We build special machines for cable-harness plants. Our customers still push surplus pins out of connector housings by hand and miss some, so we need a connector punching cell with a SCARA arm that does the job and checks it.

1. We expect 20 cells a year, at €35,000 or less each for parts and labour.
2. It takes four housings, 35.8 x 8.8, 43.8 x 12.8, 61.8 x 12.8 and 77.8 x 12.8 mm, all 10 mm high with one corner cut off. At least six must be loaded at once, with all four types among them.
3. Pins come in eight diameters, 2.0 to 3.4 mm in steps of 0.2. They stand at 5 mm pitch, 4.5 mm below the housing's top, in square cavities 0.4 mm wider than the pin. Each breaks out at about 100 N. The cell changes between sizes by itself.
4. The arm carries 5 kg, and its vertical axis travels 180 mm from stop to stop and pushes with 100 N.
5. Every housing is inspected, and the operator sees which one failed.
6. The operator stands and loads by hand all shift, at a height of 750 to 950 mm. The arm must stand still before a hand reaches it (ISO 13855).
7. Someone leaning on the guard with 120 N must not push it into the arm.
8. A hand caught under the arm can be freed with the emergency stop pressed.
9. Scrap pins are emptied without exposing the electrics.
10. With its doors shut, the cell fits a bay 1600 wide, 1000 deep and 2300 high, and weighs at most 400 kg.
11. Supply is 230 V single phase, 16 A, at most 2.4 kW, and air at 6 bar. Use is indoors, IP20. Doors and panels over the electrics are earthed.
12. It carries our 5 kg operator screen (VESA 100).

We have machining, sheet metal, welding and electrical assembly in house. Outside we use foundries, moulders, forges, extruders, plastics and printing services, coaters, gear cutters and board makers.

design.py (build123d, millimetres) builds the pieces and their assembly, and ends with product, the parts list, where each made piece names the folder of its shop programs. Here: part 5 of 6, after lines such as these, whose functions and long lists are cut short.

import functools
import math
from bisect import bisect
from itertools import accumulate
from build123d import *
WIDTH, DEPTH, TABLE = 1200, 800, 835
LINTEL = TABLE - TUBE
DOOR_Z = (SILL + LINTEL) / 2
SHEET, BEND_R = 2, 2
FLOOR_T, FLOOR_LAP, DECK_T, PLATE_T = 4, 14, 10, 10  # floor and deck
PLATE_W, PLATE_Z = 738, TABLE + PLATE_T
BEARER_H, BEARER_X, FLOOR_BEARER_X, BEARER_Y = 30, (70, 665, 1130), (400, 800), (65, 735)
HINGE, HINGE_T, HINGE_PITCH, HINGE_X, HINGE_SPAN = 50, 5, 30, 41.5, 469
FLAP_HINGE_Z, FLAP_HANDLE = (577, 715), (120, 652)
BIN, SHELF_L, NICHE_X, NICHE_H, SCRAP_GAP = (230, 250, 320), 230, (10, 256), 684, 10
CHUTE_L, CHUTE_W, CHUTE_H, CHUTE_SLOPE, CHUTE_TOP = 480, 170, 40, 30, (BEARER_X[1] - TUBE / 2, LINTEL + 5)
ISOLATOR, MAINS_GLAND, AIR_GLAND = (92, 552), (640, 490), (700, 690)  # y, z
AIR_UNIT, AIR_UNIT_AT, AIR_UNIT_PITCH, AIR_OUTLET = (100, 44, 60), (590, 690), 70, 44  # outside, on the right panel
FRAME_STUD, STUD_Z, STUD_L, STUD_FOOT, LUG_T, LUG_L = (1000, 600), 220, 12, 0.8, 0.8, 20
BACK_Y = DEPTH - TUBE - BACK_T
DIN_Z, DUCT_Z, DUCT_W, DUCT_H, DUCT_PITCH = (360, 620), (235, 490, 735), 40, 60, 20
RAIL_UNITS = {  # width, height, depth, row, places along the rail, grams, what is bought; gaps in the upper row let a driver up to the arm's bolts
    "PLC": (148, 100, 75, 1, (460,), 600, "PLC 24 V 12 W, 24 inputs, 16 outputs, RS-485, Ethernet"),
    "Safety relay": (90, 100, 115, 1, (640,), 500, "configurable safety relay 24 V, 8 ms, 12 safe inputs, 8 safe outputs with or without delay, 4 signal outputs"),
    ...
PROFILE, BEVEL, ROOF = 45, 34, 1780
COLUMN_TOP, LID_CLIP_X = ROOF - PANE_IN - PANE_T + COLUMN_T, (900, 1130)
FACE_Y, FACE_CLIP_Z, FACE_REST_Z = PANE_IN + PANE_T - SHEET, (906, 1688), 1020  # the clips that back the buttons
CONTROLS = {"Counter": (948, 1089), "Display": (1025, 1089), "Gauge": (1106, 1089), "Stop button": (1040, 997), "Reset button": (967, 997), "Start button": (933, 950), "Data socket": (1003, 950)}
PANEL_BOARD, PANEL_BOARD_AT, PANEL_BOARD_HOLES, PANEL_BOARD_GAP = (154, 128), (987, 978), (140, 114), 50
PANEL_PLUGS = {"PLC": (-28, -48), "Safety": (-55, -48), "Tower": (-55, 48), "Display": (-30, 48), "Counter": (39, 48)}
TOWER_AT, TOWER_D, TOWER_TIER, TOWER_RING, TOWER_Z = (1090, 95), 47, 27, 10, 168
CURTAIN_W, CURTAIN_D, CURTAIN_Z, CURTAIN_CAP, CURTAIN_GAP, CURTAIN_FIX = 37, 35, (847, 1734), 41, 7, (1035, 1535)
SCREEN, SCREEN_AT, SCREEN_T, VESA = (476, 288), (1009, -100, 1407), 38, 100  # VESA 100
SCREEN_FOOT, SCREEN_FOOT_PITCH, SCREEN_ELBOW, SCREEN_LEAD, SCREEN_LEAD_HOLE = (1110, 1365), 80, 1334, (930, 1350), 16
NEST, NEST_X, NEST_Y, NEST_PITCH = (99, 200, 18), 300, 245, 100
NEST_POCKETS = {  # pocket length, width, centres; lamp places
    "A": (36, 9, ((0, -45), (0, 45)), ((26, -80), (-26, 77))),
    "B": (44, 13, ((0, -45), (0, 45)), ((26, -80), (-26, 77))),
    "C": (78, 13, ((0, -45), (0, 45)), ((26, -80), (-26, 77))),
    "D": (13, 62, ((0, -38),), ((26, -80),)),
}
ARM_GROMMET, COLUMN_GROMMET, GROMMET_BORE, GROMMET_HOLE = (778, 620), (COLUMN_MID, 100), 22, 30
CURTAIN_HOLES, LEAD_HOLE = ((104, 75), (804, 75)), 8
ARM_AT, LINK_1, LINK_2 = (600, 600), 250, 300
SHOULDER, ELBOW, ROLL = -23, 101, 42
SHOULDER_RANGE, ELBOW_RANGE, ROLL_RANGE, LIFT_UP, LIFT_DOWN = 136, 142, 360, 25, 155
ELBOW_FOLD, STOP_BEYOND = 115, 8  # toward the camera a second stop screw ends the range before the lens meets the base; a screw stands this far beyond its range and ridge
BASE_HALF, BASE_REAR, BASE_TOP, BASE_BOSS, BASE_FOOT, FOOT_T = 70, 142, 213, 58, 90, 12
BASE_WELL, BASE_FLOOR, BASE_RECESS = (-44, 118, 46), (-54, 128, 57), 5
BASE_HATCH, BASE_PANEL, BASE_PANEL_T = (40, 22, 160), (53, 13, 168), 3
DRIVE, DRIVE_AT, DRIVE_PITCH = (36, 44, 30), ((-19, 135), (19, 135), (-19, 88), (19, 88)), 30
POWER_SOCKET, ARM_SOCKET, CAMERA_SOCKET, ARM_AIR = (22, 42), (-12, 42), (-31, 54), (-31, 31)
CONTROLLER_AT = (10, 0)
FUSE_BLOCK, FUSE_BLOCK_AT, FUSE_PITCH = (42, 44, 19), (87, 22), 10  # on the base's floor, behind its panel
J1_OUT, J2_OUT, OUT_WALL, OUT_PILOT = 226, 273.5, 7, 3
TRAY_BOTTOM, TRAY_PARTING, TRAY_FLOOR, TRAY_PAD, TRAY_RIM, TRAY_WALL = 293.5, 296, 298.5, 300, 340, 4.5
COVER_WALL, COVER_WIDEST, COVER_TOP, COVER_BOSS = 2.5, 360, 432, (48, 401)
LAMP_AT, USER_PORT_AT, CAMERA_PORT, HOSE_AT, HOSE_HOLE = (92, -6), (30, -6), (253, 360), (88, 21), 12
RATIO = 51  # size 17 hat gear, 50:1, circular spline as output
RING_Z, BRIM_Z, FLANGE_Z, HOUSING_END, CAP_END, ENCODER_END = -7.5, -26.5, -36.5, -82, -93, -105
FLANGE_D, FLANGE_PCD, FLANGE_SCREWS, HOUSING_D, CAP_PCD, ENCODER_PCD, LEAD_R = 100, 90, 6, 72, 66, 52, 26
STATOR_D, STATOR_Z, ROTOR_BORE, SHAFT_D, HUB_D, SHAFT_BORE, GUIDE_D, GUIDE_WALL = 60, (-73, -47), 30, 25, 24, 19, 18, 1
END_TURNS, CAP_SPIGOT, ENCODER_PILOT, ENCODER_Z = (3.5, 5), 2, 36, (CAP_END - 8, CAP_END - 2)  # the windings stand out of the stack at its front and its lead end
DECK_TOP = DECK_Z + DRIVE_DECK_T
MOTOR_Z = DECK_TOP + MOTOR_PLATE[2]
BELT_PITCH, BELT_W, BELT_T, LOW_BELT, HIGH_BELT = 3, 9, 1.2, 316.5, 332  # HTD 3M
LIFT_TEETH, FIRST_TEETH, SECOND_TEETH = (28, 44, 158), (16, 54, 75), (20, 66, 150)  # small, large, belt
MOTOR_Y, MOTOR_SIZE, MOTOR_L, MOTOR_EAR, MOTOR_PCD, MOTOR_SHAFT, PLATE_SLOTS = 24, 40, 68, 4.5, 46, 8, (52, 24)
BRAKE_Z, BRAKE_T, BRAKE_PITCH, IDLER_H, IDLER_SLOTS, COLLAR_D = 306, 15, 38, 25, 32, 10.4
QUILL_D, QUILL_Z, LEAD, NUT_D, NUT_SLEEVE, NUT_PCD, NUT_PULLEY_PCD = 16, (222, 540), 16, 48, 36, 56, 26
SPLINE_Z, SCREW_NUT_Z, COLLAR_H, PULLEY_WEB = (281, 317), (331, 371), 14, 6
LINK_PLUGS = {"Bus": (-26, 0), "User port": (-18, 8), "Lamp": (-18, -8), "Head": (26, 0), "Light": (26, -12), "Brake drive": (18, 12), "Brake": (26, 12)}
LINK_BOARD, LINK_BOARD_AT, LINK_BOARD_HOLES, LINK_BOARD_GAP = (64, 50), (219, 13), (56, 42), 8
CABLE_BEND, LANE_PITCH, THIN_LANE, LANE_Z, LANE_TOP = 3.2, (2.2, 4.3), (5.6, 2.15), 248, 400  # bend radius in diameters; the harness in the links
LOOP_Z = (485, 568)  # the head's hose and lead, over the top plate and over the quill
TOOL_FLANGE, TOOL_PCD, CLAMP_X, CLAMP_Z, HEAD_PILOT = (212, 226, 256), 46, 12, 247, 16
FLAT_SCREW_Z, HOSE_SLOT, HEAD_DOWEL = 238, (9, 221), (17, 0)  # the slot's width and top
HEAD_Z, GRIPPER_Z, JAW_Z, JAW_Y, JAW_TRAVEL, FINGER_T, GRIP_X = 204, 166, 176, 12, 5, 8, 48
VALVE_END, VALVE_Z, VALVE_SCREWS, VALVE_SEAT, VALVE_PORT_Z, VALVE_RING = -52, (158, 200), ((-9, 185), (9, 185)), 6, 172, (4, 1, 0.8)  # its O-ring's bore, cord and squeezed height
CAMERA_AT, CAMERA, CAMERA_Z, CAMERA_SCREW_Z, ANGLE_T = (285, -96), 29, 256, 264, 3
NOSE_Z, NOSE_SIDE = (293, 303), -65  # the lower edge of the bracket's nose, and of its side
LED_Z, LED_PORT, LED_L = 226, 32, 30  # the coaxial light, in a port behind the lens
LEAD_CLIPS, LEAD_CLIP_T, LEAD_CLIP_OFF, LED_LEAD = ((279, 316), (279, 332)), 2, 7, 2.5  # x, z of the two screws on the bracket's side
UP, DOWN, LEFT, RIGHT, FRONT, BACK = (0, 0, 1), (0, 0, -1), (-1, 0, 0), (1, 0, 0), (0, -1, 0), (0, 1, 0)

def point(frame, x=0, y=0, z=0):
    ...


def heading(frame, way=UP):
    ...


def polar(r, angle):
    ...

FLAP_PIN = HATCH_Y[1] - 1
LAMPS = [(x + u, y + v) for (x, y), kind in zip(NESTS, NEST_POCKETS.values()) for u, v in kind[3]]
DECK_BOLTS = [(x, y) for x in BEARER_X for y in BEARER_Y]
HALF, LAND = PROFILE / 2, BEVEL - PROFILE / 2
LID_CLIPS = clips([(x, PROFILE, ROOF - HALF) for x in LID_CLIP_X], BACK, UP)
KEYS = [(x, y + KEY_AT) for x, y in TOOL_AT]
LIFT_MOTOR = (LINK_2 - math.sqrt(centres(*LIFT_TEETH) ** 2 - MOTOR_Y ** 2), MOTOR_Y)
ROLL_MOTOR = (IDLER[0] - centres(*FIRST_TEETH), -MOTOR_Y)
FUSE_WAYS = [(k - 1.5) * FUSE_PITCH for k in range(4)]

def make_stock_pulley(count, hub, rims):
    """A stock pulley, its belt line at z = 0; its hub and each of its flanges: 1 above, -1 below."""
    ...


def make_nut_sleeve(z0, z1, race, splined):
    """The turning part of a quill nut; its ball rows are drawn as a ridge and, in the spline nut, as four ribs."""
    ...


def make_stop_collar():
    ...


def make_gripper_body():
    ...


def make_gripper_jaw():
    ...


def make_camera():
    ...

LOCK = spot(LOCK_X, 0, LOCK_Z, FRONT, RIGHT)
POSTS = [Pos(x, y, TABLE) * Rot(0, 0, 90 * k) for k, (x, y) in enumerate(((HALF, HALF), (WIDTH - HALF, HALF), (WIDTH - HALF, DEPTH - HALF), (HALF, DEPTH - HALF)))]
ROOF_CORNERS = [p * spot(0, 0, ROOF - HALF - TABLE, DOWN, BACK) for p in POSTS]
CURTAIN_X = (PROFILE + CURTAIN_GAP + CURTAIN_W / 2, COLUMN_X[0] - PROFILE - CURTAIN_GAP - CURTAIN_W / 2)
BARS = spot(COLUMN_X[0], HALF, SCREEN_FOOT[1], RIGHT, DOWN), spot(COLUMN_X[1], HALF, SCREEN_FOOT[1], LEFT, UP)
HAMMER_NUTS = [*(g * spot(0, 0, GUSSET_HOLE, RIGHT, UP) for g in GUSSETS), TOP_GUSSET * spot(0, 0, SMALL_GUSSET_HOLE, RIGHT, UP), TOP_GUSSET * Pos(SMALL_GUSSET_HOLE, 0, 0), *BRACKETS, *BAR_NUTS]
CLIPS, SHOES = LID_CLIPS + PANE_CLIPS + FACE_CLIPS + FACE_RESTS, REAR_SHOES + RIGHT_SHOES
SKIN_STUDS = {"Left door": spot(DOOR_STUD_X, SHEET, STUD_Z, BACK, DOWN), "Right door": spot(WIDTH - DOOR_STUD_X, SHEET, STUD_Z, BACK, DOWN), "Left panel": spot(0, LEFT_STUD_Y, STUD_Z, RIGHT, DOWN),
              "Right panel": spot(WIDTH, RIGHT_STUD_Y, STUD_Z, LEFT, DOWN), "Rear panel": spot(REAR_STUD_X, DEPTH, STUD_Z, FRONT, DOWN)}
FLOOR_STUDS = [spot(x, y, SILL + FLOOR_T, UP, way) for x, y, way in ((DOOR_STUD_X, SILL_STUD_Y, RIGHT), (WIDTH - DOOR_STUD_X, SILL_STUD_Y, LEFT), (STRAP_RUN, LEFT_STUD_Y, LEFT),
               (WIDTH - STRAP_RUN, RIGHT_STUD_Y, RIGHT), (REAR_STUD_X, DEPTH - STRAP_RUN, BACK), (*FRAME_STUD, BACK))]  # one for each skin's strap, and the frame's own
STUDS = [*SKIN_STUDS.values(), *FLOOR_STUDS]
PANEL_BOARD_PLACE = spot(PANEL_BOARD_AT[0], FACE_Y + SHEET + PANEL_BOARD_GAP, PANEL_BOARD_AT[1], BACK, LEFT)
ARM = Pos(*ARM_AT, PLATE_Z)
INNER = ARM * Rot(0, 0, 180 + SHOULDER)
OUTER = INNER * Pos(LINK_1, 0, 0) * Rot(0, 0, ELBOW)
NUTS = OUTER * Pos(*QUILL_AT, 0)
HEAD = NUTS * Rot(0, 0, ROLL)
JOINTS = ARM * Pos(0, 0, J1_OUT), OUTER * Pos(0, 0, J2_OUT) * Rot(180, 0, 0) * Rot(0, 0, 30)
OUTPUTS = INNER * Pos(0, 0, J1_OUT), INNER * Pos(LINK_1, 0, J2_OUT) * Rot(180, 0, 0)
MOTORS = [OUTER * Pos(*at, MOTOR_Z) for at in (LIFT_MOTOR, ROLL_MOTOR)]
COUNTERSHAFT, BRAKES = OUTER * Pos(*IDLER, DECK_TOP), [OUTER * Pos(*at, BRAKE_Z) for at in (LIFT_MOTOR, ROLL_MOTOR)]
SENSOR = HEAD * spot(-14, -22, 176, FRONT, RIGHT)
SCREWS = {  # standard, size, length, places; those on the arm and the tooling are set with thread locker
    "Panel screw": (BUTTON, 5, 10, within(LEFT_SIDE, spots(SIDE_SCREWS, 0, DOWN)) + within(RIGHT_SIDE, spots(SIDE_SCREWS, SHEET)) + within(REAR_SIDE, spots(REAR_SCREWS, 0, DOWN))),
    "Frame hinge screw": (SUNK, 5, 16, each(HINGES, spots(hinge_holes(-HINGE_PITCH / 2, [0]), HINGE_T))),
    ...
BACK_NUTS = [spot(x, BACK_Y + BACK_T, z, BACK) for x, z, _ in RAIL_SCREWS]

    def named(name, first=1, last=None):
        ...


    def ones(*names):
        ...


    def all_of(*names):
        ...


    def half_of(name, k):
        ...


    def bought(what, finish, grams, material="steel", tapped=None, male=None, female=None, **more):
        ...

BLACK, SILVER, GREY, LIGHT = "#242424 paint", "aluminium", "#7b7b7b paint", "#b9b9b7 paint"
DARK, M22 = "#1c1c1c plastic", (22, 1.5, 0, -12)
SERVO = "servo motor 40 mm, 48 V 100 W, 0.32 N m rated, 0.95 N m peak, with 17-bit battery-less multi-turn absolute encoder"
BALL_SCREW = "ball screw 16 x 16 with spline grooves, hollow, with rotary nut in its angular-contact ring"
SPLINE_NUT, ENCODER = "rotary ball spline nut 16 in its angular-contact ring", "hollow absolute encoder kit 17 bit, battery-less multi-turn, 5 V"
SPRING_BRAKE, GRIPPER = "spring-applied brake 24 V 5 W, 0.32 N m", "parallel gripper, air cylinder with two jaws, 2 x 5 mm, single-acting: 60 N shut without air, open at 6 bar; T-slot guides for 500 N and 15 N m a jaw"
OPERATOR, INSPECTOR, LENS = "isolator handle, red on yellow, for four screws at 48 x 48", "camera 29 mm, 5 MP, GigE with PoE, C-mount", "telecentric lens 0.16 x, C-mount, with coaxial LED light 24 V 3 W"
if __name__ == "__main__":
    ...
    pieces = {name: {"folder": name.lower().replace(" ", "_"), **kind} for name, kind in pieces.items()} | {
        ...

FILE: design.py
        "Servo case": bought(SERVO, BLACK, 330, "aluminium"), "Servo rotor": bought(SERVO, "steel", 90),
        "Large counter pulley": bought("timing pulley HTD 3M, 54 teeth, bore 8, one flange", SILVER, 60, "aluminium", make_stock_pulley(FIRST_TEETH[1], 0, (-1,))),
        "Small counter pulley": bought("timing pulley HTD 3M, 20 teeth, bore 8, one flange", SILVER, 11, "aluminium", make_stock_pulley(SECOND_TEETH[0], -1, (1,))),
        **{name: bought(f"timing belt HTD {count * BELT_PITCH}-3M-{BELT_W}", "black rubber", count // 12, "rubber") for name, count in (("Lift belt", LIFT_TEETH[2]), ("First roll belt", FIRST_TEETH[2]), ("Second roll belt", SECOND_TEETH[2]))},
        "Brake body": bought(SPRING_BRAKE, "zinc steel", 130), "Brake disc": bought(SPRING_BRAKE, "blackened steel", 8),
        "Brake spacer": bought("spacer sleeve 3.2 x 6 x 27", "zinc steel", 4), "Board spacer": bought("spacer sleeve 3.2 x 6 x 8", "white plastic", 0.2, "PA6"),
        "Countershaft bearing outer": bought("flanged ball bearing F688, 8 x 16 x 5", "steel", 3), "Countershaft bearing inner": bought("flanged ball bearing F688, 8 x 16 x 5", "steel", 1.5),
        "Spline nut ring": bought(SPLINE_NUT, "blackened steel", 190), "Spline nut": bought(SPLINE_NUT, "blackened steel", 200, tapped=make_nut_sleeve(*SPLINE_Z, 293, True)),
        "Screw nut ring": bought(BALL_SCREW, "steel", 210), "Screw nut": bought(BALL_SCREW, "steel", 230, tapped=make_nut_sleeve(*SCREW_NUT_Z, 360, False)), "Quill": bought(BALL_SCREW, "blackened steel", 290),
        "Stop collar": bought("clamping collar 16 x 30 x 14", "blackened steel", 50, tapped=make_stop_collar()),
        "Status lamp": bought("dome lamp 16 mm, green LED 24 V, with hold-to-run brake release button", "#9be61a plastic", 10, "PC", male=(16, 1.5, 0, -10)),
        "User port": bought("user socket, 15 poles, 16 mm mount", DARK, 15, "PA6", male=(16, 1.5, 0, -10)),
        "Camera": bought(INSPECTOR, DARK, 90, "aluminium", make_camera()), "Camera plugs": bought(INSPECTOR, "#d5d8dc plastic", 20, "PA6"),
        "Lens ring": bought(LENS, SILVER, 60, "aluminium", male=(25.4, 0.794, CAMERA_Z, CAMERA_Z + 4)), "Lens": bought(LENS, BLACK, 330, "aluminium"),
        "Lens light": bought(LENS, BLACK, 22, "aluminium"), "Lead clip": bought("cable clip for 2.5 mm, M3", "white plastic", 0.3, "PA6"),
        "Gripper body": bought(GRIPPER, SILVER, 170, "aluminium", make_gripper_body()), "Gripper jaw": bought(GRIPPER, "steel", 20, tapped=make_gripper_jaw()),
        "Gripper valve": bought("flange-mounted solenoid valve 3/2, 24 V 1 W", "#d5d5d5 plastic", 70, "aluminium"), "Jaw sensor": bought("jaw position sensor 24 V", "#3f7a1c plastic", 5, "PA6"),
    }

    # ---- What moves as one
    def stator_side(k):
        return [*(f"{name}-{k}" for name in ("Motor housing", "Stator", "End cap", "Wave washer", "Lead bush", "Encoder head", "Guide bush", "Lip seal", "Reducer O-ring", "Flexspline", "Output bearing outer")), *named("Shaft bearing outer", 2 * k - 1, 2 * k),
                *(copy for name in ("End cap screw", "Encoder screw", "Reducer screw", "Cartridge screw") for copy in half_of(name, k))]

    def rotor_side(k):
        return [*(f"{name}-{k}" for name in ("Rotor shaft", "Rotor", "Encoder ring", "Wave generator")), *named("Shaft bearing inner", 2 * k - 1, 2 * k)]

    def leaf_side(k):
        return [*named("Moving hinge leaf", 2 * k - 1, 2 * k), *named("Door hinge screw", 4 * k - 3, 4 * k), *named("Hinge nut", 4 * k - 3, 4 * k), f"Handle-{k}", *named("Handle screw", 2 * k - 1, 2 * k)]

    def earthing(k):
        return [f"Earth {name}-{k}" for name in ("stud", "lug", "nut")]

    bodies = {
        "frame": ones("Front bottom rail"),
        "shoulder rotor": rotor_side(1),
        "inner link": [*ones("Inner link", "Shoulder cap", "Elbow cap"), *(f"{name}-{k}" for name in ("Circular spline", "Output bearing inner", "Guide tube", "Guide flange", "Output seal", "Output O-ring") for k in (1, 2)), *all_of("Output screw", "Hard stop screw", "Shoulder cap screw", "Elbow cap screw")],
        "outer link": [*ones("Outer link", "Drive deck", "Lift belt", "First roll belt", "Second roll belt", "Countershaft housing", "Spline nut ring", "Screw nut ring", "Link board", "Link cover", "Top plate", "Status lamp", "User port",
                             "Nose bracket", "Camera angle", "Camera", "Camera plugs", "Lens ring", "Lens", "Lens light", "Belt cover", "Hose grommet"), *stator_side(2),
                       *(f"{name}-{k}" for name in ("Deck dowel", "Camera dowel", "Motor plate", "Servo case", "Brake body", "Countershaft bearing outer", "Lead clip") for k in (1, 2)), *named("Brake spacer", 1, 4), *named("Board spacer", 1, 4), *named("Cover insert", 1, 8), *named("Backing nut", 3, 4),
                       *all_of("Nut flange screw", "Motor screw", "Tension screw", "Brake screw", "Drive deck screw", "Link board screw", "Cover screw", "Top plate screw", "Camera screw", "Camera angle screw", "Nose screw", "Lead clip screw", "Belt cover screw")],
        "elbow rotor": rotor_side(2),
        "spline nut": [*ones("Spline nut", "Spline pulley"), *half_of("Nut pulley screw", 2)],
        "countershaft": [*ones("Countershaft", "Large counter pulley", "Small counter pulley", "E-clip"), *named("Countershaft bearing inner", 1, 2), *named("Set screw", 3, 4)],
        "roll rotor": ["Servo rotor-2", "Roll motor pulley-1", "Set screw-2", "Brake disc-2"],
        "screw nut": [*ones("Screw nut", "Screw pulley"), *half_of("Nut pulley screw", 1)],
        "lift rotor": ones("Servo rotor", "Lift pulley", "Set screw", "Brake disc"),
        "quill": [*ones("Quill", "Stop collar", "Tool flange", "Head plate", "Head dowel", "Gripper body", "Gripper valve", "Valve O-ring", "Jaw sensor"),
                  *all_of("Collar screw", "Clamp screw", "Flange set screw", "Head screw", "Gripper screw", "Valve screw", "Sensor screw")],
        "left finger": ["Gripper jaw-1", "Finger-1", "Finger screw-1", *named("Finger dowel", 1, 2)],
        "right finger": ["Gripper jaw-2", "Finger-2", "Finger screw-2", *named("Finger dowel", 3, 4)],
        "left door": [*ones("Left door", "Door pin"), *leaf_side(1), *earthing(1)],
        "right door": [*ones("Right door", "Lock body", "Lock plate", "Lock nut"), *all_of("Lock plate screw"), *leaf_side(2), *earthing(2), "Magnetic catch-2", *half_of("Catch screw", 1)],
        "lock": ones("Lock plug", "Lock cam", "Cam washer", "Cam screw"),
        "flap": ["Flap-1", *leaf_side(3)],
    }

    def joined(kind, *pairs):
        return [[a if a[-1].isdigit() else a + "-1", b if b[-1].isdigit() else b + "-1", kind] for a, b in pairs]

    def profile_under(clip):
        """The hood profile whose slot holds this clip."""
        p = (clip * Pos(0, 0, -HALF)).position
        if abs(p.Z - ROOF + HALF) < 1:
            return "Long roof rail-1" if p.Y < PROFILE else "Long roof rail-2" if p.Y > DEPTH - PROFILE else "Short roof rail-1" if p.X > WIDTH / 2 else "Short roof rail-2"
        return next((f"Hood post-{k + 1}" for k, post in enumerate(POSTS) if math.dist(point(post)[:2], (p.X, p.Y)) < 1), "Column post-1")

    rail_copies = [(f"{name}-{k + 1}", f"DIN rail-{unit[3] + 1}") for name, unit in RAIL_UNITS.items() for k in range(len(unit[4]))]
    connectors = [(f"Connector {kind}-{k + 1}", f"Nest {kind}") for kind, nest in NEST_POCKETS.items() for k in range(len(nest[2]))]
    joins = [  # the frame is MIG welded, the floor, shelf and chute in stitches; studs are shot on before coating, and masked
        *joined("weld", *((f"{end} {level} rail", other) for level, k in (("bottom", 0), ("top", 2)) for end in ("Front", "Rear") for other in (f"Side rail-{k + 1}", f"Side rail-{k + 2}", f"{end} post-1", f"{end} post-2")),
                *((f"Leg-{k}", other) for k in range(1, 5) for other in (f"Foot plate-{k}", "Front bottom rail" if k % 2 else "Rear bottom rail")),
                *((f"Bearer-{k}", f"{end} {'top' if k < 4 else 'bottom'} rail") for k in range(1, 6) for end in ("Front", "Rear")),
                *((post, f"{end} {level} rail") for post, end in (("Mullion", "Front"), ("Upright-1", "Rear"), ("Upright-2", "Rear")) for level in ("bottom", "top")),
                ("Floor panel", "Side rail-1"), ("Floor panel", "Side rail-2"), ("Bin shelf", "Floor panel"), ("Bin niche", "Floor panel"), ("Chute", "Bearer-2")),
        *joined("weld", ("Door pin", "Left door"), *((f"Earth stud-{k + 1}", sheet) for k, sheet in enumerate([*SKIN_STUDS, *["Floor panel"] * len(FLOOR_STUDS)]))),
        *joined("weld", *((f"Guide tube-{k}", f"Guide flange-{k}") for k in (1, 2))),  # an edge seam, TIG, dressed round for the cables
        *joined("rests", ("Scrap bin", "Bin shelf"), *connectors, *((f"Punch {k}", "Tool rack") for k in "ABCDEFGH")),
        *joined("snap", *rail_copies, *((f"Deck grommet-{k}", "Deck") for k in (1, 2)), *((f"Lid grommet-{k}", "Column box") for k in (1, 2)), ("Face grommet", "Screen backing"),
                ("Hose grommet", "Top plate"), *((f"Lead bush-{k}", f"End cap-{k}") for k in (1, 2)), ("E-clip", "Countershaft")),
        *joined("clamp", *((f"Panel clip-{k + 1}", profile_under(clip)) for k, clip in enumerate(CLIPS)), ("Stop collar", "Quill"), ("Tool flange", "Quill")),
        *joined("glue", ("Warning sign", "Rear pane"), *((f"{a}-{k}", f"{b}-{k}") for a, b in (("Stator", "Motor housing"), ("Rotor", "Rotor shaft"), ("Encoder ring", "Rotor shaft")) for k in (1, 2)),
                *((f"Countershaft bearing inner-{k}", "Countershaft") for k in (1, 2))),
        # Inserts are knurled and set hot; the k5 seats of bearings' bores and the oversize of seals are drawn at the nominal size
        *joined("press", *((f"Corner cap-{k}", f"Corner connector-{k}") for k in range(1, 5)), *((f"Plate dowel-{k}", "Tooling plate") for k in range(1, 11)), *((f"Deck dowel-{k}", "Outer link") for k in (1, 2)),
                *((f"Cover insert-{k}", "Link cover" if k < 5 else "Nose bracket") for k in range(1, 9)), *((f"Output seal-{k}", "Inner link") for k in (1, 2)),
                *((pin, "Tool rack") for pin in named("Key pin", 1, len(KEYS))), *((f"Camera dowel-{k}", "Outer link") for k in (1, 2)), ("Head dowel", "Head plate"), *((f"Finger dowel-{k}", f"Finger-{(k + 1) // 2}") for k in range(1, 5)),
                *((f"{a}-{k}", f"{b}-{k}") for a, b in (("Wave generator", "Rotor shaft"), ("Lip seal", "Motor housing"), ("Guide bush", "Encoder head")) for k in (1, 2)),
                *((f"Shaft bearing inner-{k}", f"Rotor shaft-{(k + 1) // 2}") for k in range(1, 5)),
                *((f"Shaft bearing outer-{2 * k - 1}", f"Motor housing-{k}") for k in (1, 2)),
                *((f"Countershaft bearing outer-{k}", "Countershaft housing") for k in (1, 2))),
    ]

    def hinge(name, on, moves, at, axis=UP, **more):
        return {"name": name, "type": "hinge", "on": on, "moves": moves, "at": at, "axis": axis, **more}

    def slide(name, on, moves, at, axis, travel):
        return {"name": name, "type": "slide", "on": on, "moves": moves, "at": at, "axis": axis, "range": travel}

    joints = [  # the arm's own ranges; inside the hood the controller's safe zone keeps it off the panes, the posts and the tooling
        hinge("shoulder", "frame", "inner link", point(JOINTS[0], 0, 0, -15), range=[-SHOULDER_RANGE - SHOULDER, SHOULDER_RANGE - SHOULDER]),
        hinge("elbow", "inner link", "outer link", point(JOINTS[1], 0, 0, -15), range=[-ELBOW_FOLD - ELBOW, ELBOW_RANGE - ELBOW]),
        hinge("roll", "outer link", "spline nut", point(NUTS, 0, 0, TRAY_PARTING), range=[-ROLL_RANGE - ROLL, ROLL_RANGE - ROLL]),
        slide("lift", "spline nut", "quill", point(NUTS, 0, 0, TRAY_PAD), UP, [-LIFT_DOWN, LIFT_UP]),
        *(slide(name, "quill", name, point(HEAD, 15, way * JAW_Y, JAW_Z + 5), heading(HEAD, (0, -way, 0)), [0, JAW_TRAVEL]) for name, way in (("left finger", 1), ("right finger", -1))),
        hinge("shoulder rotor", "frame", "shoulder rotor", point(JOINTS[0], 0, 0, -60)),
        hinge("elbow rotor", "outer link", "elbow rotor", point(JOINTS[1], 0, 0, -60)),
        hinge("countershaft", "outer link", "countershaft", point(COUNTERSHAFT, 0, 0, IDLER_H / 2)),
        hinge("roll rotor", "outer link", "roll rotor", point(MOTORS[1], 0, 0, 25)),
        hinge("screw nut", "outer link", "screw nut", point(NUTS, 0, 0, 360)),
        hinge("lift rotor", "outer link", "lift rotor", point(MOTORS[0], 0, 0, 25)),
        hinge("left door", "frame", "left door", (HINGE_X, -HINGE_T, DOOR_Z), DOWN, range=[0, 180], after={"lock": 90, "right door": 90}),
        hinge("right door", "frame", "right door", (WIDTH - HINGE_X, -HINGE_T, DOOR_Z), range=[0, 180], after={"lock": 90}),
        hinge("lock", "right door", "lock", point(LOCK, 0, 0, -20), FRONT, range=[0, 90], holds_by=["Lock plug-1", "Lock body-1"]),
        hinge("flap", "frame", "flap", (-SHEET - HINGE_T, FLAP_PIN, sum(FLAP_HINGE_Z) / 2), DOWN, range=[0, 174]),
    ]
    stops = [{"joint": joint, "at": at, "between": between} for joint, at, between in (
        ("lift", LIFT_UP, ones("Tool flange", "Spline nut")), ("lift", -LIFT_DOWN, ones("Stop collar", "Screw nut")),
        *((name, at, [f"Gripper jaw-{k}", "Gripper body-1"]) for k, name in ((1, "left finger"), (2, "right finger")) for at in (0, JAW_TRAVEL)),
        ("left door", 0, ones("Left door", "Mullion")), ("right door", 0, ones("Right door", "Mullion")), ("flap", 0, ["Flap-1", "Magnetic catch-3"]),
        ("left door", 180, ones("Moving hinge leaf", "Fixed hinge leaf")), ("right door", 180, ["Moving hinge leaf-3", "Fixed hinge leaf-3"]), ("flap", 174, ["Handle-3", "Left panel-1"]),
        ("lock", 0, ones("Lock plug", "Lock body")), ("lock", 90, ones("Lock plug", "Lock body")))]
    couples = [
        {"follows": "shoulder rotor", "drive": "shoulder", "ratio": RATIO, "between": ["Wave generator-1", "Circular spline-1"], "unit": True},
        {"follows": "elbow rotor", "drive": "elbow", "ratio": -RATIO, "between": ["Wave generator-2", "Flexspline-2"], "unit": True},
        # The controller also turns the screw nut with the roll, so that the quill keeps its height; here it follows the lift alone
        {"follows": "screw nut", "drive": "lift", "ratio": -360 / LEAD, "between": ["Screw nut-1", "Quill-1"], "unit": True},
        {"follows": "lift rotor", "drive": "screw nut", "between": ["Lift pulley-1", "Screw pulley-1"], "belt": "Lift belt-1"},
        {"follows": "countershaft", "drive": "roll", "between": ["Small counter pulley-1", "Spline pulley-1"], "belt": "Second roll belt-1"},
        {"follows": "roll rotor", "drive": "countershaft", "between": ["Roll motor pulley-1", "Large counter pulley-1"], "belt": "First roll belt-1"},
    ]

    drives = [  # 0.64 N m x 51 x 0.7; 0.32 N m x 44/28 on a 16 mm lead x 0.8; 0.32 N m x 11.1 x 0.9; the peaks are the reducer's or the controller's limits
        {"joint": "shoulder", "by": ["Stator-1", "Rotor-1"], "rated": 21, "peak": 44, "speed": 450},
        {"joint": "elbow", "by": ["Stator-2", "Rotor-2"], "rated": 21, "peak": 30, "speed": 450},
        {"joint": "lift", "by": ["Servo case-1", "Servo rotor-1"], "rated": 150, "peak": 450, "speed": 800, "brake": True, "with": "roll"},
        {"joint": "roll", "by": ["Servo case-2", "Servo rotor-2"], "rated": 3, "peak": 5, "speed": 2000, "brake": True},
        *({"joint": name, "by": ["Gripper body-1", f"Gripper jaw-{k}"], "rated": 60, "peak": 60, "speed": 50} for k, name in ((1, "left finger"), (2, "right finger"))),
    ]

    # ---- Cables and air lines
    def cable(d, *runs, finish="black rubber"):
        """runs: a body, a frame and corners in it; every corner is rounded."""
        corners = [(body, Vector(point(frame, *p))) for body, frame, points in runs for p in points]
        ways = [(b - a).normalized() for (_, a), (_, b) in zip(corners, corners[1:])]
        through = [(*corners[0], ways[0])]
        for (body, p), u, v in zip(corners[1:], ways, ways[1:]):
            back = CABLE_BEND * d * math.tan(math.radians(u.get_angle(v)) / 2)
            through += [(body, p - u * back, u), (body, p + v * back, v)] if back > 0.01 else [(body, p, u)]
        return {"d": d, "finish": finish, "through": [[body, tuple(p), tuple(u)] for body, p, u in [*through, (*corners[-1], ways[-1])]]}

    fixed = lambda *points: ("frame", Pos(), points)
    in_base = lambda *points: ("frame", ARM, points)
    in_link = lambda *points: ("outer link", OUTER, points)
    on_head = lambda *points: ("quill", HEAD, points)
    AIR, HOSE, EARTH, WIRE = "#2f6fd0 plastic", "#ececec plastic", "#9cb820 plastic", "#39404d plastic"

    def terminal(name, side, lane, dx=0, copy=0):
        """From a rail unit's upper (1) or lower (-1) terminals into the duct there; lanes lie 5 apart."""
        _, h, _, row, places = RAIL_UNITS[name][:5]
        x, y = places[copy] + dx, BACK_Y - 15 - 5 * lane
        return (x, y, DIN_Z[row] + side * h / 2), (x, y, DUCT_Z[row + (side > 0)])

    def wire(lane, a, b, d=4):
        return cable(d, fixed(*terminal(*a[:2], lane, *a[2:]), *terminal(*b[:2], lane, *b[2:])[::-1]), finish=WIRE)

    def from_panel(name, side, lane, dx=0):
        """Out of the duct's open front."""
        start, (x, y, z) = terminal(name, side, lane, dx)
        return start, (x, y, z), (x, BACK_Y - 110, z)

    def up_to(at, z, turn, r=GROMMET_BORE / 2 - 3.5):
        """Under the deck and up through a grommet, in which the cables lie round the middle."""
        x, y = at[0] + polar(r, turn)[0], at[1] + polar(r, turn)[1]
        return (x, y, TABLE - 110 + turn / 12), (x, y, z)

    def to_panel_board(name, y=95):
        x, _, z = point(PANEL_BOARD_PLACE, *PANEL_PLUGS[name], 0)
        return (x, y, z), point(PANEL_BOARD_PLACE, *PANEL_PLUGS[name], 1.6)

    def to_link_board(name, z=380):
        x, y = (a + b for a, b in zip(LINK_BOARD_AT, LINK_PLUGS[name]))
        return (x, y, z), (x, y, DECK_TOP + LINK_BOARD_GAP + 1.6)

    def behind(name, y=FACE_Y + 36):
        return CONTROLS[name][0], y, CONTROLS[name][1]

    def through_joints(a, b, low, top=None):
        """A lane through both hollow joints, from height low in the base; it twists along each guide tube."""
        return (("frame", INNER, [(a, b, low)]), ("inner link", INNER, [(a, b, LANE_Z - a), (LINK_1 + a, b, LANE_Z - 10 - a)]), ("outer link", INNER, [(LINK_1 + a, b, top or LANE_TOP - b)]))

    def drive_plug(k, side, out=0, across=0):
        """A drive's upper plug (1) takes the 48 V and the controller's lead, its lower one (-1) motor, encoder and brake."""
        return BASE_REAR - DRIVE[2] - out, DRIVE_AT[k][0] + across, DRIVE_AT[k][1] + side * 12

    def fuse_terminal(side, y, up=0):
        """The fuse block's feed (1) and its plugs for the drives (-1)."""
        return FUSE_BLOCK_AT[0] + side * (FUSE_BLOCK[0] / 2 - 7), FUSE_BLOCK_AT[1] + y, BASE_RECESS + FUSE_BLOCK[2] + up

    def to_socket(turn, y, z, out=8):
        """Up through the arm's grommet, and on to a plug on the base's panel."""
        below, above = up_to(ARM_GROMMET, PLATE_Z + z, turn)
        y += ARM_AT[1]
        return below, above, *[(above[0], y, above[2])] * (abs(y - above[1]) > 10), (ARM_AT[0] + SOCKET_X + out, y, above[2])

    def from_air_unit(aside, up):
        """From its outlets, in through the gland."""
        x, y, z = WIDTH + SHEET + AIR_OUTLET, AIR_GLAND[0] + aside, AIR_GLAND[1] + up
        return (x, AIR_UNIT_AT[0] + AIR_UNIT[0] / 2, z), (x, y, z), (WIDTH - 70, y, z), (WIDTH - 70, y - 90, z)

    def down_the_quill(side):
        """From the top plate's grommet in a loop that takes up the lift, through the quill, where it twists with the roll, and out of the tool flange's slot to the valve."""
        x, y, z = HOSE_AT[0], HOSE_AT[1] + side, sum((TOOL_FLANGE[0], HOSE_SLOT[1])) / 2
        return in_link((x, y, LOOP_Z[0])), on_head((2, side, LOOP_Z[1]), (2, side, z), (VALVE_END + 10, side, z), (VALVE_END + 10, side, VALVE_Z[1]))

    def controller_plug(y, z=BASE_RECESS + 28):
        return CONTROLLER_AT[0] + 30, y, z

    def lamp_lead(k):
        """Round the chute, under the bearer and back to the PLC."""
        (x, y), under, aisle = LAMPS[k], TABLE - DECK_T - 7, BEARER_X[1] + 40 + 4 * k
        side, clear = y + math.copysign(35 + 4 * k, y - NEST_Y), min(max(x, NICHE_X[1] + 34), BEARER_X[1] - 90)
        return fixed((x, y, PLATE_Z + 2), (x, y, under), *[(clear, y, under)] * (clear != x), (clear, side, under), (clear, side, LINTEL - 10), (aisle, side, LINTEL - 10), (aisle, 450 + 4 * k, LINTEL - 10),
                     *from_panel("PLC", 1, 1 + 2 * (k % 3), 20 * (k // 3) - 40)[::-1])

    def lug_end(place, beyond):
        return point(place, LUG_L + beyond, 0, STUD_FOOT + 2.5)

    def strap(k, body, loop):
        """An earth strap from a door or panel to its stud on the floor; a door's has a loop to one side, for its swing."""
        slack = [point(STUDS[k], 40, loop, 45)] if loop else []
        return cable(4, (body, Pos(), [lug_end(STUDS[k], 0), lug_end(STUDS[k], 25)]), fixed(*slack, lug_end(FLOOR_STUDS[k], 30), lug_end(FLOOR_STUDS[k], 0)), finish=EARTH)

    A, B = LANE_PITCH
    C, D = THIN_LANE
    SOCKET_X, SERVO_PLUG = BASE_REAR + BASE_PANEL_T, MOTOR_SIZE / 2 + 6
    CLIPPED, LED_END = (LEAD_CLIPS[0][0] - LEAD_CLIP_OFF, NOSE_SIDE - LED_LEAD / 2 - 1), CAMERA_AT[0] - LED_PORT - LED_L
    # Supply rails, and what hangs on each:
    #   230 V 16 A: gland, isolator, two-pole breaker, 3 x 2.5 mm2, to the three supplies (10 A at full load). Earth to its own terminal block, and from there, one wire to a way, to the
    #     terminal strip and the frame's stud; by straps to each door and panel.
    #   48 V 40 A, 52 A for 3 s: two drive supplies in parallel, two contactors in series, and a 25 A fuse, which their steady 40 A opens; 2 x 6 mm2 by the power socket to the fuse block in the base
    #     (16 A with all four drives at their rating; 48 A with all at their peak, for the 0.1 s of a stop). From there 2 x 1.5 mm2 to each servo drive, fused with 10 A for drives 1 and 2 and 7.5 A for 3 and 4.
    #     The brake chopper lies behind the 25 A fuse too, on 2 x 6 mm2; a stop from the arm's own top speed with 5 kg gives it 90 J.
    #     Drives 1 and 2 feed the shoulder and elbow stators (5 A, 15 A peak), drives 3 and 4 the lift and roll servos (3 A, 9 A peak), each by its own lead of 3 x 0.75 mm2.
    #     Each drive reads its own encoder and gives it 5 V, by a lead of 4 x 0.14 mm2; the encoders count turns without a battery. Each drive limits the current in its own leads.
    #     Drive 3's safe brake output feeds the brakes of lift and roll (24 V 0.4 A) through the break contacts of a relay on the link board.
    #   24 V 10 A: logic supply, circuit protector, terminal strip. No stop cuts this rail. A channel each: PLC with its lamps, air unit and panel board 2 A; safety relay with curtain and contactors 2 A;
    #     switch with the camera 1 A; vision computer 4 A; screen 2 A; arm controller with the link board and its bus lead of 8 x 0.25 mm2, 2 A (1.1 A in use).
    #     Safety relay, 6 of its 12 inputs: stop button (2) and reset by the panel board, the curtain's two OSSD, and the contactors' mirror contacts in series.
    #       6 of its 8 outputs: by the stop lead to the arm controller, safe stop at once (2) and, 0.25 s later, torque off at all four drives, which also drops both brakes (2);
    #       after the stop button, but not after the curtain, both contactor coils at 0.25 s (2). Its signal outputs go to the PLC.
    #     PLC, 12 of its 16 outputs: seven nest lamps, the dump valve, and by the panel board the tower's three transistors and the counter; the display on RS-485.
    #       Inputs: start button, pressure switch, the safety relay's state.
    #     Link board, on the arm controller's bus lead: a 1 A fuse; transistors for the status lamp, the gripper valve and the lens's light (24 V 0.13 A); jaw sensor and user port in.
    #       While the button in the status lamp is held, the relay takes both brakes off drive 3 and puts them on the board's own 24 V: the quill is moved by hand with the curtain broken,
    #       the stop button down or the 48 V off. The controller reads the button, and proves both brakes before it runs again.
    #   Ethernet: a port of the switch and a lead each for PLC, vision computer, arm controller and, with its power, the camera.
    #   Air 6 bar: the air unit outside the cabinet; by its gland to the gauge, and through both joints and the quill to the gripper valve.
    #   The harness in the arm has no sheaths: twisted ETFE cores (1.45 across at 0.75 mm2) in thin braid, and a 28 AWG Cat 6 lead; it fills 47% of a guide tube.
    #   A lead with several cores, or a twisted bundle, is drawn as one cable, and the sockets on bought units as plain faces
    # Limits in this cell, watched by the arm controller's safety monitor: SPEED_ZONES, by the part of the arm that is nearest to the beams. No part comes nearer than 120.
    #   The worst stop is that of the stretched arm with its rated 5 kg, all axes running at once. With the rotors, the shoulder then takes out 3.3 kg m2 x its own speed and 1.5 kg m2 x the elbow's,
    #   with 35 of its 44 N m; elbow (24 of 30 N m), lift (16.5 kg, 140 N net) and roll (4 of 5 N m) stand sooner. Curtain, relay and controller take 22 ms first. ISO 13855 asks 2000 mm/s x the whole time:
    #     zone   shoulder, elbow   braking   whole time   hand's way + the arm's run-on
    #      120      12, 15          31 ms       53 ms        106 + 8 = 114      the front row of connectors
    #      200      25, 30          64 ms       86 ms        171 + 25 = 196     the rear row
    #      290      35, 50          95 ms      117 ms        234 + 48 = 282     torque off comes at 250 ms, so nothing coasts
    #   The arm stays 20 off the rear pane and 60 off the others, and brakes ahead of these bounds; a push of 150 N bends the rear pane 15 and a side pane 56.
    #   The lift pushes with 200 N at most: 100 N m on the shoulder's cross-roller bearing at the farthest nest, which bears 124.
    #   A tool is gripped 48 off the quill's axis, so 100 N would bend its tip 0.25 aside, and the arm gives too. Its stem is guided in the cavity by then: the tip stays 0.15 inside the pin's edge,
    #   and the 23 N that this takes at most go through the connector into the pocket's wall, below its rim, so that it cannot tip.
    cables = [
        cable(9, fixed((WIDTH + 22, *MAINS_GLAND), (WIDTH - 100, *MAINS_GLAND), (WIDTH - 100, ISOLATOR[0] + 12, ISOLATOR[1] - 12), (WIDTH - 55, ISOLATOR[0] + 12, ISOLATOR[1] - 12))),
        cable(7, fixed((WIDTH - 55, ISOLATOR[0] - 12, ISOLATOR[1] + 12), (WIDTH - 85, ISOLATOR[0] - 12, ISOLATOR[1] + 12), (WIDTH - 85, ISOLATOR[0] - 12, DUCT_Z[0] - 8), (WIDTH - 85, BACK_Y - 30, DUCT_Z[0] - 8),
                       (RAIL_UNITS["Breaker"][4][0], BACK_Y - 30, DUCT_Z[0] - 8), terminal("Breaker", -1, 3)[0])),
        cable(4, fixed((WIDTH - 55, ISOLATOR[0] + 12, ISOLATOR[1] + 12), (WIDTH - 120, ISOLATOR[0] + 12, ISOLATOR[1] + 12), *from_panel("Earth terminal", 1, 4)[::-1]), finish=EARTH),
        cable(4, fixed(*terminal("Earth terminal", 1, 1), *terminal("Terminal strip", -1, 1, 40)[::-1]), finish=EARTH),
        cable(4, fixed(*from_panel("Earth terminal", -1, 5), lug_end(FLOOR_STUDS[-1], 30), lug_end(FLOOR_STUDS[-1], 0)), finish=EARTH),
        *(strap(k, *how) for k, how in enumerate((("left door", -130), ("right door", 130), *[("frame", 0)] * 3))),
        wire(7, ("Breaker", 1), ("Drive supply", 1, 40, 1)), wire(7, ("Drive supply", -1, 0, 1), ("Drive supply", -1)), wire(6, ("Breaker", 1), ("Logic supply", -1)),
        *(wire(lane, a, b, 5) for lane in (2, 3) for a, b in ((("Drive supply", 1, 40), ("Drive supply", 1, -40, 1)), (("Drive supply", 1, 0, 1), ("Contactor", 1)),
                                                              (("Contactor", -1), ("Contactor", -1, 0, 1)), (("Contactor", 1, 0, 1), ("Terminal strip", -1)))),
        *(wire(lane, ("Terminal strip", -1, -40), ("Brake chopper", 1, 20), 5) for lane in (0, 1)),
        wire(1, ("Logic supply", 1), ("Circuit protector", 1)), wire(5, ("Circuit protector", -1), ("Terminal strip", -1, 20), 5), wire(4, ("Terminal strip", -1, -20), ("Vision computer", 1, 40)),
        *(wire(lane, ("Terminal strip", 1, -20), (name, 1, at), 3) for lane, name, at in ((0, "PLC", 40), (2, "Safety relay", 0), (3, "Network switch", 0))),
        wire(5, ("Safety relay", -1, 20), ("Contactor", 1), 3), wire(8, ("Safety relay", -1), ("Contactor", 1, 0, 1), 3), wire(1, ("Safety relay", -1, -20), ("PLC", -1, 60), 3),
        wire(0, ("Network switch", -1), ("PLC", -1, 20)), wire(6, ("Network switch", -1), ("Vision computer", 1, 20)),
        *(cable(2.5, lamp_lead(k), finish=WIRE) for k in range(len(LAMPS))),
        *(cable(4, fixed((x, CURTAIN_D + 1, CURTAIN_Z[0] + 20), (x, y, CURTAIN_Z[0] + 20), *[(u, y, CURTAIN_Z[0] + 20)] * (u - x > 1), (u if u - x > 1 else x, y, LINTEL - 20), (aisle, y, LINTEL - 20), (aisle, 500, LINTEL - 20), *from_panel("Safety relay", 1, 5, dx)[::-1]))
          for x, (u, y), aisle, dx in zip(CURTAIN_X, CURTAIN_HOLES, (740, 750), (-40, -20))),

        cable(5, fixed(*from_panel("PLC", 1, 7, 60), *up_to(COLUMN_GROMMET, to_panel_board("PLC")[0][2], 72), to_panel_board("PLC")[1])),
        cable(5, fixed(*from_panel("Safety relay", 1, 3, 20), *up_to(COLUMN_GROMMET, to_panel_board("Safety")[0][2] - 45, 0), *to_panel_board("Safety"))),
        cable(5, fixed(*from_panel("Vision computer", 1, 8, -20), (700, 560, DUCT_Z[1]), *up_to(COLUMN_GROMMET, TABLE + 60, 144), (SCREEN_LEAD[0], 110, TABLE + 350), (SCREEN_LEAD[0], 110, SCREEN_LEAD[1]), (SCREEN_LEAD[0], SCREEN_AT[1] + SCREEN_T, SCREEN_LEAD[1]))),
        cable(3, fixed(*from_panel("Vision computer", 1, 6, -40), (700, 550, DUCT_Z[1]), *up_to(COLUMN_GROMMET, TABLE + 50, 216), (CONTROLS["Data socket"][0], FACE_Y + 24, TABLE + 50), (CONTROLS["Data socket"][0], FACE_Y + 24, CONTROLS["Data socket"][1] - 9.5))),
        *(cable(1.6, ("frame", Pos(dx, 0, 0), [behind(name), behind(name, FACE_Y + SHEET + PANEL_BOARD_GAP)]), finish=WIRE) for name, pins in (("Stop button", (-3.75, -1.25, 1.25, 3.75)), ("Reset button", (-1.25, 1.25)), ("Start button", (-1, 1))) for dx in pins),
        *(cable(3, fixed(behind(name), behind(name, 85), *to_panel_board(name, 85)), finish=WIRE) for name in ("Counter", "Display")),
        cable(5, fixed((*TOWER_AT, COLUMN_TOP + 140), (*TOWER_AT, CONTROLS["Gauge"][1] + 60), *to_panel_board("Tower"))),

        cable(4, fixed(*from_air_unit(2, 2.1), *up_to(COLUMN_GROMMET, TABLE + 40, 288), (CONTROLS["Gauge"][0], 110, TABLE + 100), behind("Gauge", 110), behind("Gauge")), finish=AIR),
        cable(4, fixed(*from_air_unit(2, -2.1), *to_socket(257, *ARM_AIR, 10)), finish=AIR),
        cable(3, fixed(*from_air_unit(-2.5, 0), *from_panel("PLC", -1, 3, 40)[::-1]), finish=WIRE),
        *(cable(5, fixed(*from_panel("Terminal strip", 1, lane, dx), *to_socket(turn, POWER_SOCKET[0] + y, POWER_SOCKET[1]))) for lane, dx, turn, y in ((4, 20, 154, 3), (4, 0, 206, -3))),
        *(cable(4, fixed(*from_panel(*start), *to_socket(turn, ARM_SOCKET[0], ARM_SOCKET[1] + z))) for start, turn, z in ((("Network switch", 1, 6, -20), 309, -4.5), (("Terminal strip", 1, 4, 40), 0, 0), (("Safety relay", 1, 7, 40), 51, 4.5))),
        cable(4, fixed(*from_panel("Network switch", 1, 6, 20), *to_socket(103, *CAMERA_SOCKET))),

        *(cable(5, in_base((SOCKET_X - 16, POWER_SOCKET[0] + y, POWER_SOCKET[1]), fuse_terminal(1, y, POWER_SOCKET[1] - BASE_RECESS - FUSE_BLOCK[2]), fuse_terminal(1, y))) for y in (-3, 3)),
        *(cable(4, in_base(fuse_terminal(-1, y), fuse_terminal(-1, y, 18), drive_plug(k, -1, out, across)[:2] + (68,), drive_plug(k, 1, out, across), drive_plug(k, 1, 0, across)), finish=WIRE)
          for y, (k, out, across) in zip(FUSE_WAYS, ((0, 30, -9), (2, 14, -9), (3, 14, 9), (1, 30, 9)))),
        cable(4, in_base((SOCKET_X - 16, *ARM_SOCKET), (108, *ARM_SOCKET), (70, -5, BASE_RECESS + 23), (CONTROLLER_AT[0] + 38, -5, BASE_RECESS + 23)), finish=WIRE),
        cable(3, in_base(controller_plug(-24), controller_plug(-24, DRIVE_AT[2][1] + 12), drive_plug(2, 1, 20, -2), drive_plug(2, 1, 0, -2)), finish=WIRE),
        *(cable(3, in_base(drive_plug(a, 1, 0, u), drive_plug(a, 1, 11, u), drive_plug(b, 1, 11, v), drive_plug(b, 1, 0, v)), finish=WIRE) for a, u, b, v in ((2, 8, 3, -8), (3, 3, 1, 3), (1, -8, 0, 8))),
        cable(2.5, in_base((0, -18, J1_OUT + ENCODER_END), (0, -18, 108), drive_plug(0, -1, 22, -5), drive_plug(0, -1, 0, -5)), finish=WIRE),
        cable(4, in_base((LEAD_R, 0, J1_OUT + STATOR_Z[0] - END_TURNS[1]), (LEAD_R, 0, drive_plug(0, -1)[2] - 8), drive_plug(0, -1, 45), drive_plug(0, -1))),
        cable(4, in_base(drive_plug(1, -1), drive_plug(1, -1, 25), (50, 19, 105)), *through_joints(A, -B, 105), ("outer link", JOINTS[1], [(LEAD_R, 0, J2_OUT - LANE_TOP - B), (LEAD_R, 0, STATOR_Z[0] - END_TURNS[1])])),
        cable(2.5, in_base(drive_plug(1, -1, 0, -8), drive_plug(1, -1, 20, -8), (50, 11, 96), (18, 11, 96)), *through_joints(C, D, 96, 392),
              ("outer link", INNER, [(LINK_1 + 31, D, 392), (LINK_1 + 31, D, J2_OUT - ENCODER_END - 3), (LINK_1 + 22, D, J2_OUT - ENCODER_END - 3)]), finish=WIRE),
        cable(4, in_base(drive_plug(2, -1), drive_plug(2, -1, 45)), *through_joints(-A, B, 76), in_link((35, A, LANE_TOP - B), (65, LIFT_MOTOR[1], LANE_TOP - B), (LIFT_MOTOR[0] - SERVO_PLUG, LIFT_MOTOR[1], LANE_TOP - B))),
        cable(4, in_base(drive_plug(3, -1), drive_plug(3, -1, 45)), *through_joints(A, B, 71), in_link((30, -A, LANE_TOP - B), (46, ROLL_MOTOR[1], LANE_TOP - B), (ROLL_MOTOR[0] - SERVO_PLUG, ROLL_MOTOR[1], LANE_TOP - B))),
        *(cable(2.5, in_base(drive_plug(k, -1, 0, across), drive_plug(k, -1, 40, across)), *through_joints(a, -D, low, MOTOR_Z + 58), in_link((35, y, MOTOR_Z + 58), (x - 19, y, MOTOR_Z + 58)), finish=WIRE)
          for k, across, a, low, (x, y) in ((2, 9, -C, 88, LIFT_MOTOR), (3, 4.5, C, 84, ROLL_MOTOR))),
        cable(2.5, in_base(drive_plug(2, -1, 0, 4.5), drive_plug(2, -1, 40, 4.5)), *through_joints(-C, D, 82, 390), in_link((60, 0, 390), (150, 0, 390), *to_link_board("Brake drive", 383)), finish=WIRE),
        cable(2.5, in_link(*to_link_board("Brake", 378)[::-1], (150, 0, 386), (62, 0, 386), (41, 8, 386), (41, 8, 320), (70, LIFT_MOTOR[1], 320), (LIFT_MOTOR[0] - 23, LIFT_MOTOR[1], 318)), finish=WIRE),
        cable(2.5, in_link((LIFT_MOTOR[0] - 23, LIFT_MOTOR[1], 310), (ROLL_MOTOR[0], LIFT_MOTOR[1], 310), (ROLL_MOTOR[0], ROLL_MOTOR[1] + 23, 310)), finish=WIRE),  # on to the roll's brake
        cable(LED_LEAD, in_link(*to_link_board("Light", 372)[::-1], (CAMERA_PORT[0], -16, 372), (CAMERA_PORT[0], -30, CAMERA_PORT[1] - 5), (CAMERA_PORT[0], CLIPPED[1], CAMERA_PORT[1] - 5), (*CLIPPED, TRAY_RIM + 5), (*CLIPPED, 308),
                                (245, -82, 300), (LED_END - 18, CAMERA_AT[1], 260), (LED_END - 18, CAMERA_AT[1], LED_Z), (LED_END, CAMERA_AT[1], LED_Z))),
        cable(4, in_base(controller_plug(24), controller_plug(24, 64)), *through_joints(-A, -B, 64), in_link((60, 0, LANE_TOP + B), (150, 0, LANE_TOP + B), *to_link_board("Bus", 388))),
        cable(4, in_base((SOCKET_X - 14, *CAMERA_SOCKET), (70, *CAMERA_SOCKET)), *through_joints(-A, 0, 50),
              in_link((60, 0, LANE_TOP), (150, 0, LANE_TOP), (200, -34, 372), (CAMERA_PORT[0], -34, CAMERA_PORT[1]), (CAMERA_PORT[0], CAMERA_AT[1], CAMERA_PORT[1]), (CAMERA_AT[0] - 5, CAMERA_AT[1], CAMERA_PORT[1]), (CAMERA_AT[0] - 5, CAMERA_AT[1], CAMERA_Z + 70))),
        cable(4, in_base((SOCKET_X - 7, *ARM_AIR), (80, *ARM_AIR), (56, -12, 42)), *through_joints(A, 0, 42, 415), in_link((HOSE_AT[0], HOSE_AT[1] - 1.9, 415)), *down_the_quill(-1.9), finish=HOSE),
        cable(3, in_link(*to_link_board("Head", 378)[::-1], (165, 0, LANE_TOP - B), (HOSE_AT[0] + 8, 0, LANE_TOP - B), (HOSE_AT[0], HOSE_AT[1] + 2, 408)), *down_the_quill(2), finish=HOSE),
        cable(2, ("quill", SENSOR, [(-7, 10, 3.5), (-26, 10, 3.5), (-26, 10, -7)])),
        cable(2.5, in_link((*USER_PORT_AT, COVER_TOP - 8), (*USER_PORT_AT, 410), (60, 0, 410), (150, 0, 410), *to_link_board("User port", 386)), finish=WIRE),
        *(cable(2, ("outer link", OUTER * Pos(0, dy, 0), [(LAMP_AT[0] + 8, LAMP_AT[1], COVER_TOP - 7), (125, LAMP_AT[1], COVER_TOP - 7), (165, LAMP_AT[1], 402), *to_link_board("Lamp", 386)]), finish=WIRE) for dy in (-2, 0.5)),
    ]

    # ---- Order of assembly
    def put(copies, way=UP, travel=100, **more):
        copies = [copies] if isinstance(copies, str) else copies
        return {"put": [c if c[-1].isdigit() or c[0] == "@" else c + "-1" for c in copies], **({} if more.keys() & {"path", "in_place"} else {"from": way, "travel": travel}), **more}

    def drive(name, first=1, last=None):
        """Steps that drive these screws, those that point one way together."""
        _, _, length, places = SCREWS[name]
        ways = {}
        for k in range(first, (last or len(places)) + 1):
            ways.setdefault(tuple(round(v, 6) + 0.0 for v in heading(places[k - 1])), []).append(f"{name}-{k}")
        return [put(copies, way, length + 25) for way, copies in ways.items()]

    def turn_in(name, places, first=1):
        return [put(f"{name}-{first + k}", heading(p), 30, turn={"at": point(p), "axis": heading(p), "angle": 90}) for k, p in enumerate(places)]

    def group(name, steps, way=UP, travel=100, **more):
        return [{"group": name, "steps": steps}, put("@" + name, way, travel, **more)]

    def cartridge(k):
        front, rear = heading(JOINTS[k - 1]), heading(JOINTS[k - 1], DOWN)
        part = lambda *names: [f"{name}-{k}" for name in names]
        half = lambda name: drive(name, *(int(c.rpartition("-")[2]) for c in (half_of(name, k)[0], half_of(name, k)[-1])))
        bearing = lambda n: put([f"Shaft bearing inner-{n}", f"Shaft bearing outer-{n}"], rear)
        return [put(part("Motor housing")), bearing(2 * k - 1), put(part("Stator"), rear),
                *group(f"rotor {k}", [put(part("Rotor shaft")), put(part("Rotor"), rear)], rear, 120), bearing(2 * k),
                *group(f"end cap {k}", [put(part("End cap")), put(part("Lead bush"), rear), put(part("Wave washer"), front)], rear), *half("End cap screw"), put(part("Lip seal"), front), put(part("Reducer O-ring"), front),
                # the shaft's bare tail stands on an anvil while the wave generator is pressed on, so that the bearings take no force
                put(part("Flexspline", "Output bearing outer", "Output bearing inner", "Circular spline", "Wave generator"), front), *half("Reducer screw"),
                put(part("Encoder ring", "Encoder head"), rear), *half("Encoder screw"), put(part("Guide bush"), rear)]

    def guide(k):
        """In at the link's mouth, through the rotor and into its bush."""
        out = heading(OUTPUTS[k - 1])
        return group(f"guide {k}", [put(f"Guide flange-{k}"), put(f"Guide tube-{k}", out, 130)], out, 170)

    def hung(k, sheet, out, inward):
        """A door with its hinges and handle."""
        leaves = [put([f"Fixed hinge leaf-{n}", f"Moving hinge leaf-{n}"], out) for n in (2 * k - 1, 2 * k)]
        return [put(sheet), *leaves, *drive("Door hinge screw", 4 * k - 3, 4 * k), put(named("Hinge nut", 4 * k - 3, 4 * k), inward, 40), put(f"Handle-{k}", out), *drive("Handle screw", 2 * k - 1, 2 * k)]

    def earthed(first, last=None):
        """Stud, lug and nut of each earth point."""
        return [put(copy, heading(STUDS[k - 1]), 25) for k in range(first, (last or first) + 1) for copy in earthing(k)]

    def stood(foot, out):
        """A pane is set into its groove leaning out, and swung upright against its clips."""
        return {"turn": {"at": foot, "axis": tuple(Vector(UP).cross(Vector(out))), "angle": 1.2}, "path": [(0, 0, 12), tuple(Vector(out) * 100)]}

    wound = {"in_place": "wound"}  # a closed belt, bent over its pulleys' flanges on the bench while the slots are slack
    order = [
        put("Front bottom rail"), put(named("Side rail", 1, 2)), put(named("Bearer", 4, 5)), put("Rear bottom rail"), put(named("Leg", 1, 4), DOWN), put(named("Foot plate", 1, 4), DOWN),
        put("Floor panel"), *earthed(len(SKIN_STUDS) + 1, len(STUDS)), put("Bin shelf"), put("Bin niche"), put([*named("Front post", 1, 2), *named("Rear post", 1, 2), "Mullion-1", *named("Upright", 1, 2)], UP, 700),
        put(["Front top rail", "Rear top rail"]), put(named("Side rail", 3, 4)), put(named("Bearer", 1, 3)), put("Chute", heading(Rot(0, -CHUTE_SLOPE, 0), LEFT), CHUTE_L + 20),
        *(step for k in range(1, 5) for step in group(f"foot {k}", [put(f"Levelling foot-{k}"), put(f"Foot nut-{k}")], DOWN)),
        *group("backplate", [put("Backplate"), put([*named("DIN rail", 1, 2), *named("Wiring duct", 1, 3)], FRONT), *drive("Rail screw"), put(named("Backplate nut", 1, len(BACK_NUTS)), BACK, 25),
                             put([unit for unit, _ in rail_copies], FRONT, 200)], path=[[0, -12, 0], [900, 0, 0]]),
        *drive("Backplate screw"), put("Magnetic catch-1", FRONT), *drive("Mullion screw"),
        put("Deck"), *drive("Deck bolt"), put(named("Deck nut", 1, len(DECK_BOLTS)), DOWN, 20), put(named("Deck grommet", 1, 2)), put("Tooling plate"), *drive("Plate screw"), *drive("Table screw"), put(named("Plate dowel", 1, 10)), put("Reference pin"),
        *(put(f"Nest {k}") for k in "ABCD"), *drive("Nest screw"), put(named("Nest lamp", 1, len(LAMPS))), put("Tool rack"), *drive("Rack screw"), put(named("Key pin", 1, len(KEYS))),
        put([f"Punch {k}" for k in "ABCDEFGH"]), put([c for c, _ in connectors]),

        *group("arm", [
            put("Arm base"), put("Air port"), *group("shoulder cartridge", cartridge(1), UP, 150), *drive("Cartridge screw", 1, 6),
            *group("controller", [put("Base floor"), put(["Arm controller", "Fuse block"]), *drive("Controller screw"), *drive("Fuse block screw")], DOWN), *drive("Base floor screw"),
            *group("drives", [put("Base panel"), put(["Arm socket", "Power socket", "Camera socket", "Air bulkhead"], RIGHT), *(put(nut, LEFT, 60) for nut in ("Ring nut-9", "Ring nut-10", "Socket nut", "Bulkhead nut")),
                              put(named("Servo drive", 1, 4), LEFT), *drive("Drive screw")], RIGHT), *drive("Base panel screw"), put("Rear cover", RIGHT), *drive("Rear cover screw"),
            *group("inner link", [put("Inner link"), *drive("Hard stop screw"), *(put(f"{name}-{k}", way, 150) for k, way in ((1, DOWN), (2, UP)) for name in ("Output seal", "Output O-ring"))], UP, 150),
            *guide(1), *drive("Output screw", 1, 8), put("Shoulder cap"), *drive("Shoulder cap screw"),
            *group("outer link", [
                put("Outer link"), put(named("Deck dowel", 1, 2)), put(named("Camera dowel", 1, 2), DOWN), *group("elbow cartridge", cartridge(2), UP, 150), *drive("Cartridge screw", 7, 12),
                put(["Spline nut ring", "Spline nut"]), *drive("Nut flange screw", 1, 4), put("Spline pulley"), *drive("Nut pulley screw", 5, 8), put("Second roll belt"),
                *group("drive deck", [
                    put("Drive deck"), put(["Screw nut ring", "Screw nut", "Quill"], UP, 200), *drive("Nut flange screw", 5, 8), put("Screw pulley", DOWN, 150), *drive("Nut pulley screw", 1, 4),
                    *(step for k, pulley in ((1, "Lift pulley"), (2, "Roll motor pulley")) for step in group(f"motor {k}", [
                        put(f"Motor plate-{k}"), put([f"Servo case-{k}", f"Servo rotor-{k}"]), *drive("Motor screw", 2 * k - 1, 2 * k), put(pulley, DOWN), *drive("Set screw", k, k)])),
                    *group("countershaft", [put("Countershaft housing"), put(["Countershaft bearing outer-1", "Countershaft bearing inner-1"], DOWN), put(["Countershaft bearing outer-2", "Countershaft bearing inner-2"]),
                                            put("Countershaft", DOWN), put("E-clip", heading(OUTER, LEFT), 30)]),
                    put("Large counter pulley", DOWN), *drive("Set screw", 3, 3), put("First roll belt", **wound), put("Small counter pulley", DOWN), *drive("Set screw", 4, 4),
                    put("Lift belt", **wound), *drive("Tension screw", 1, 4), put(named("Brake spacer", 1, 4), DOWN), put([*named("Brake body", 1, 2), *named("Brake disc", 1, 2)], DOWN), *drive("Brake screw"),
                    put(named("Board spacer", 1, 4)), put("Link board"), *drive("Link board screw")], UP, 200),
                # through the window the slack second belt is led onto the small pulley, and both roll belts are gauged while countershaft and motor are drawn back and screwed down
                *drive("Drive deck screw"), *drive("Tension screw", 9, 10), *drive("Tension screw", 5, 8), put("Belt cover", DOWN), *drive("Belt cover screw"),
                *group("camera", [put("Camera angle"), *group("nose", [put("Nose bracket"), put(named("Cover insert", 5, 6), DOWN), put(named("Cover insert", 7, 8), heading(OUTER, FRONT)),
                                                                       put(named("Lead clip", 1, 2), heading(OUTER, FRONT)), *drive("Lead clip screw")]), *drive("Nose screw"),
                                  put(["Camera", "Camera plugs"], heading(OUTER, FRONT)), *drive("Camera screw"), put(["Lens ring", "Lens", "Lens light"], DOWN)], DOWN), *drive("Camera angle screw"),
            ], UP, 200), *guide(2), *drive("Output screw", 9, 16), put("Elbow cap", DOWN), *drive("Elbow cap screw"),
            *group("cover", [put("Link cover"), put(named("Cover insert", 1, 4)),
                             *group("top plate", [put("Top plate"), put(["Status lamp", "User port", "Hose grommet"]), put(named("Backing nut", 3, 4), DOWN)]), *drive("Top plate screw")], UP, 250), *drive("Cover screw"),
            put("Stop collar"), *drive("Collar screw"),
            *group("head", [put("Head plate"), put("Head dowel"), put(["Gripper body", *named("Gripper jaw", 1, 2)], DOWN), *drive("Gripper screw"),
                            *group("valve", [put("Gripper valve"), put("Valve O-ring", heading(HEAD, RIGHT))], heading(HEAD, LEFT)), *drive("Valve screw"), put("Tool flange"), *drive("Head screw"),
                            put("Jaw sensor", heading(SENSOR)), *drive("Sensor screw"),
                            *(step for k in (1, 2) for step in group(f"finger {k}", [put(f"Finger-{k}"), put(named("Finger dowel", 2 * k - 1, 2 * k))], DOWN)), *drive("Finger screw")], DOWN),
            *drive("Flange set screw"), *drive("Clamp screw"),
        ]), put(all_of("Base bolt"), path=[[0, 0, -80], [800, 0, 0]]),

        put(named("Pane shoe", 1, len(SHOES))), *drive("Shoe screw"), put([*named("Hood post", 1, 4), "Column post-1"]), *turn_in("Hammer nut", HAMMER_NUTS[:5]), put(named("Gusset", 1, 5)), *drive("Gusset screw", 1, 10),
        *group("roof", [put("Long roof rail-1"), put(named("Corner connector", 1, 2)), put(named("Short roof rail", 1, 2)), put(named("Corner connector", 3, 4)), put("Long roof rail-2"), *drive("Corner screw", 1, 8)], UP, 400),
        *drive("Corner screw", 9, 12), *(put(f"Corner cap-{k + 1}", heading(c, (-1, -1, -1)), 40) for k, c in enumerate(ROOF_CORNERS)),
        *turn_in("Panel clip", LID_CLIPS),
        *group("column box", [put("Column box"), put(named("Lid grommet", 1, 2)), put(["Tower stem", "Green tier", "Amber tier", "Red tier", *named("Tower ring", 1, 3)]), put("Ring nut-8", DOWN, 40),
                              put("Lid port"), put("Bulkhead nut-2", DOWN, 40)], BACK, 200), *drive("Box screw"),
        *turn_in("Hammer nut", HAMMER_NUTS[5:], 6), *(put(f"Backing bar-{k + 1}", heading(b)) for k, b in enumerate(BARS)), *drive("Bar screw"),
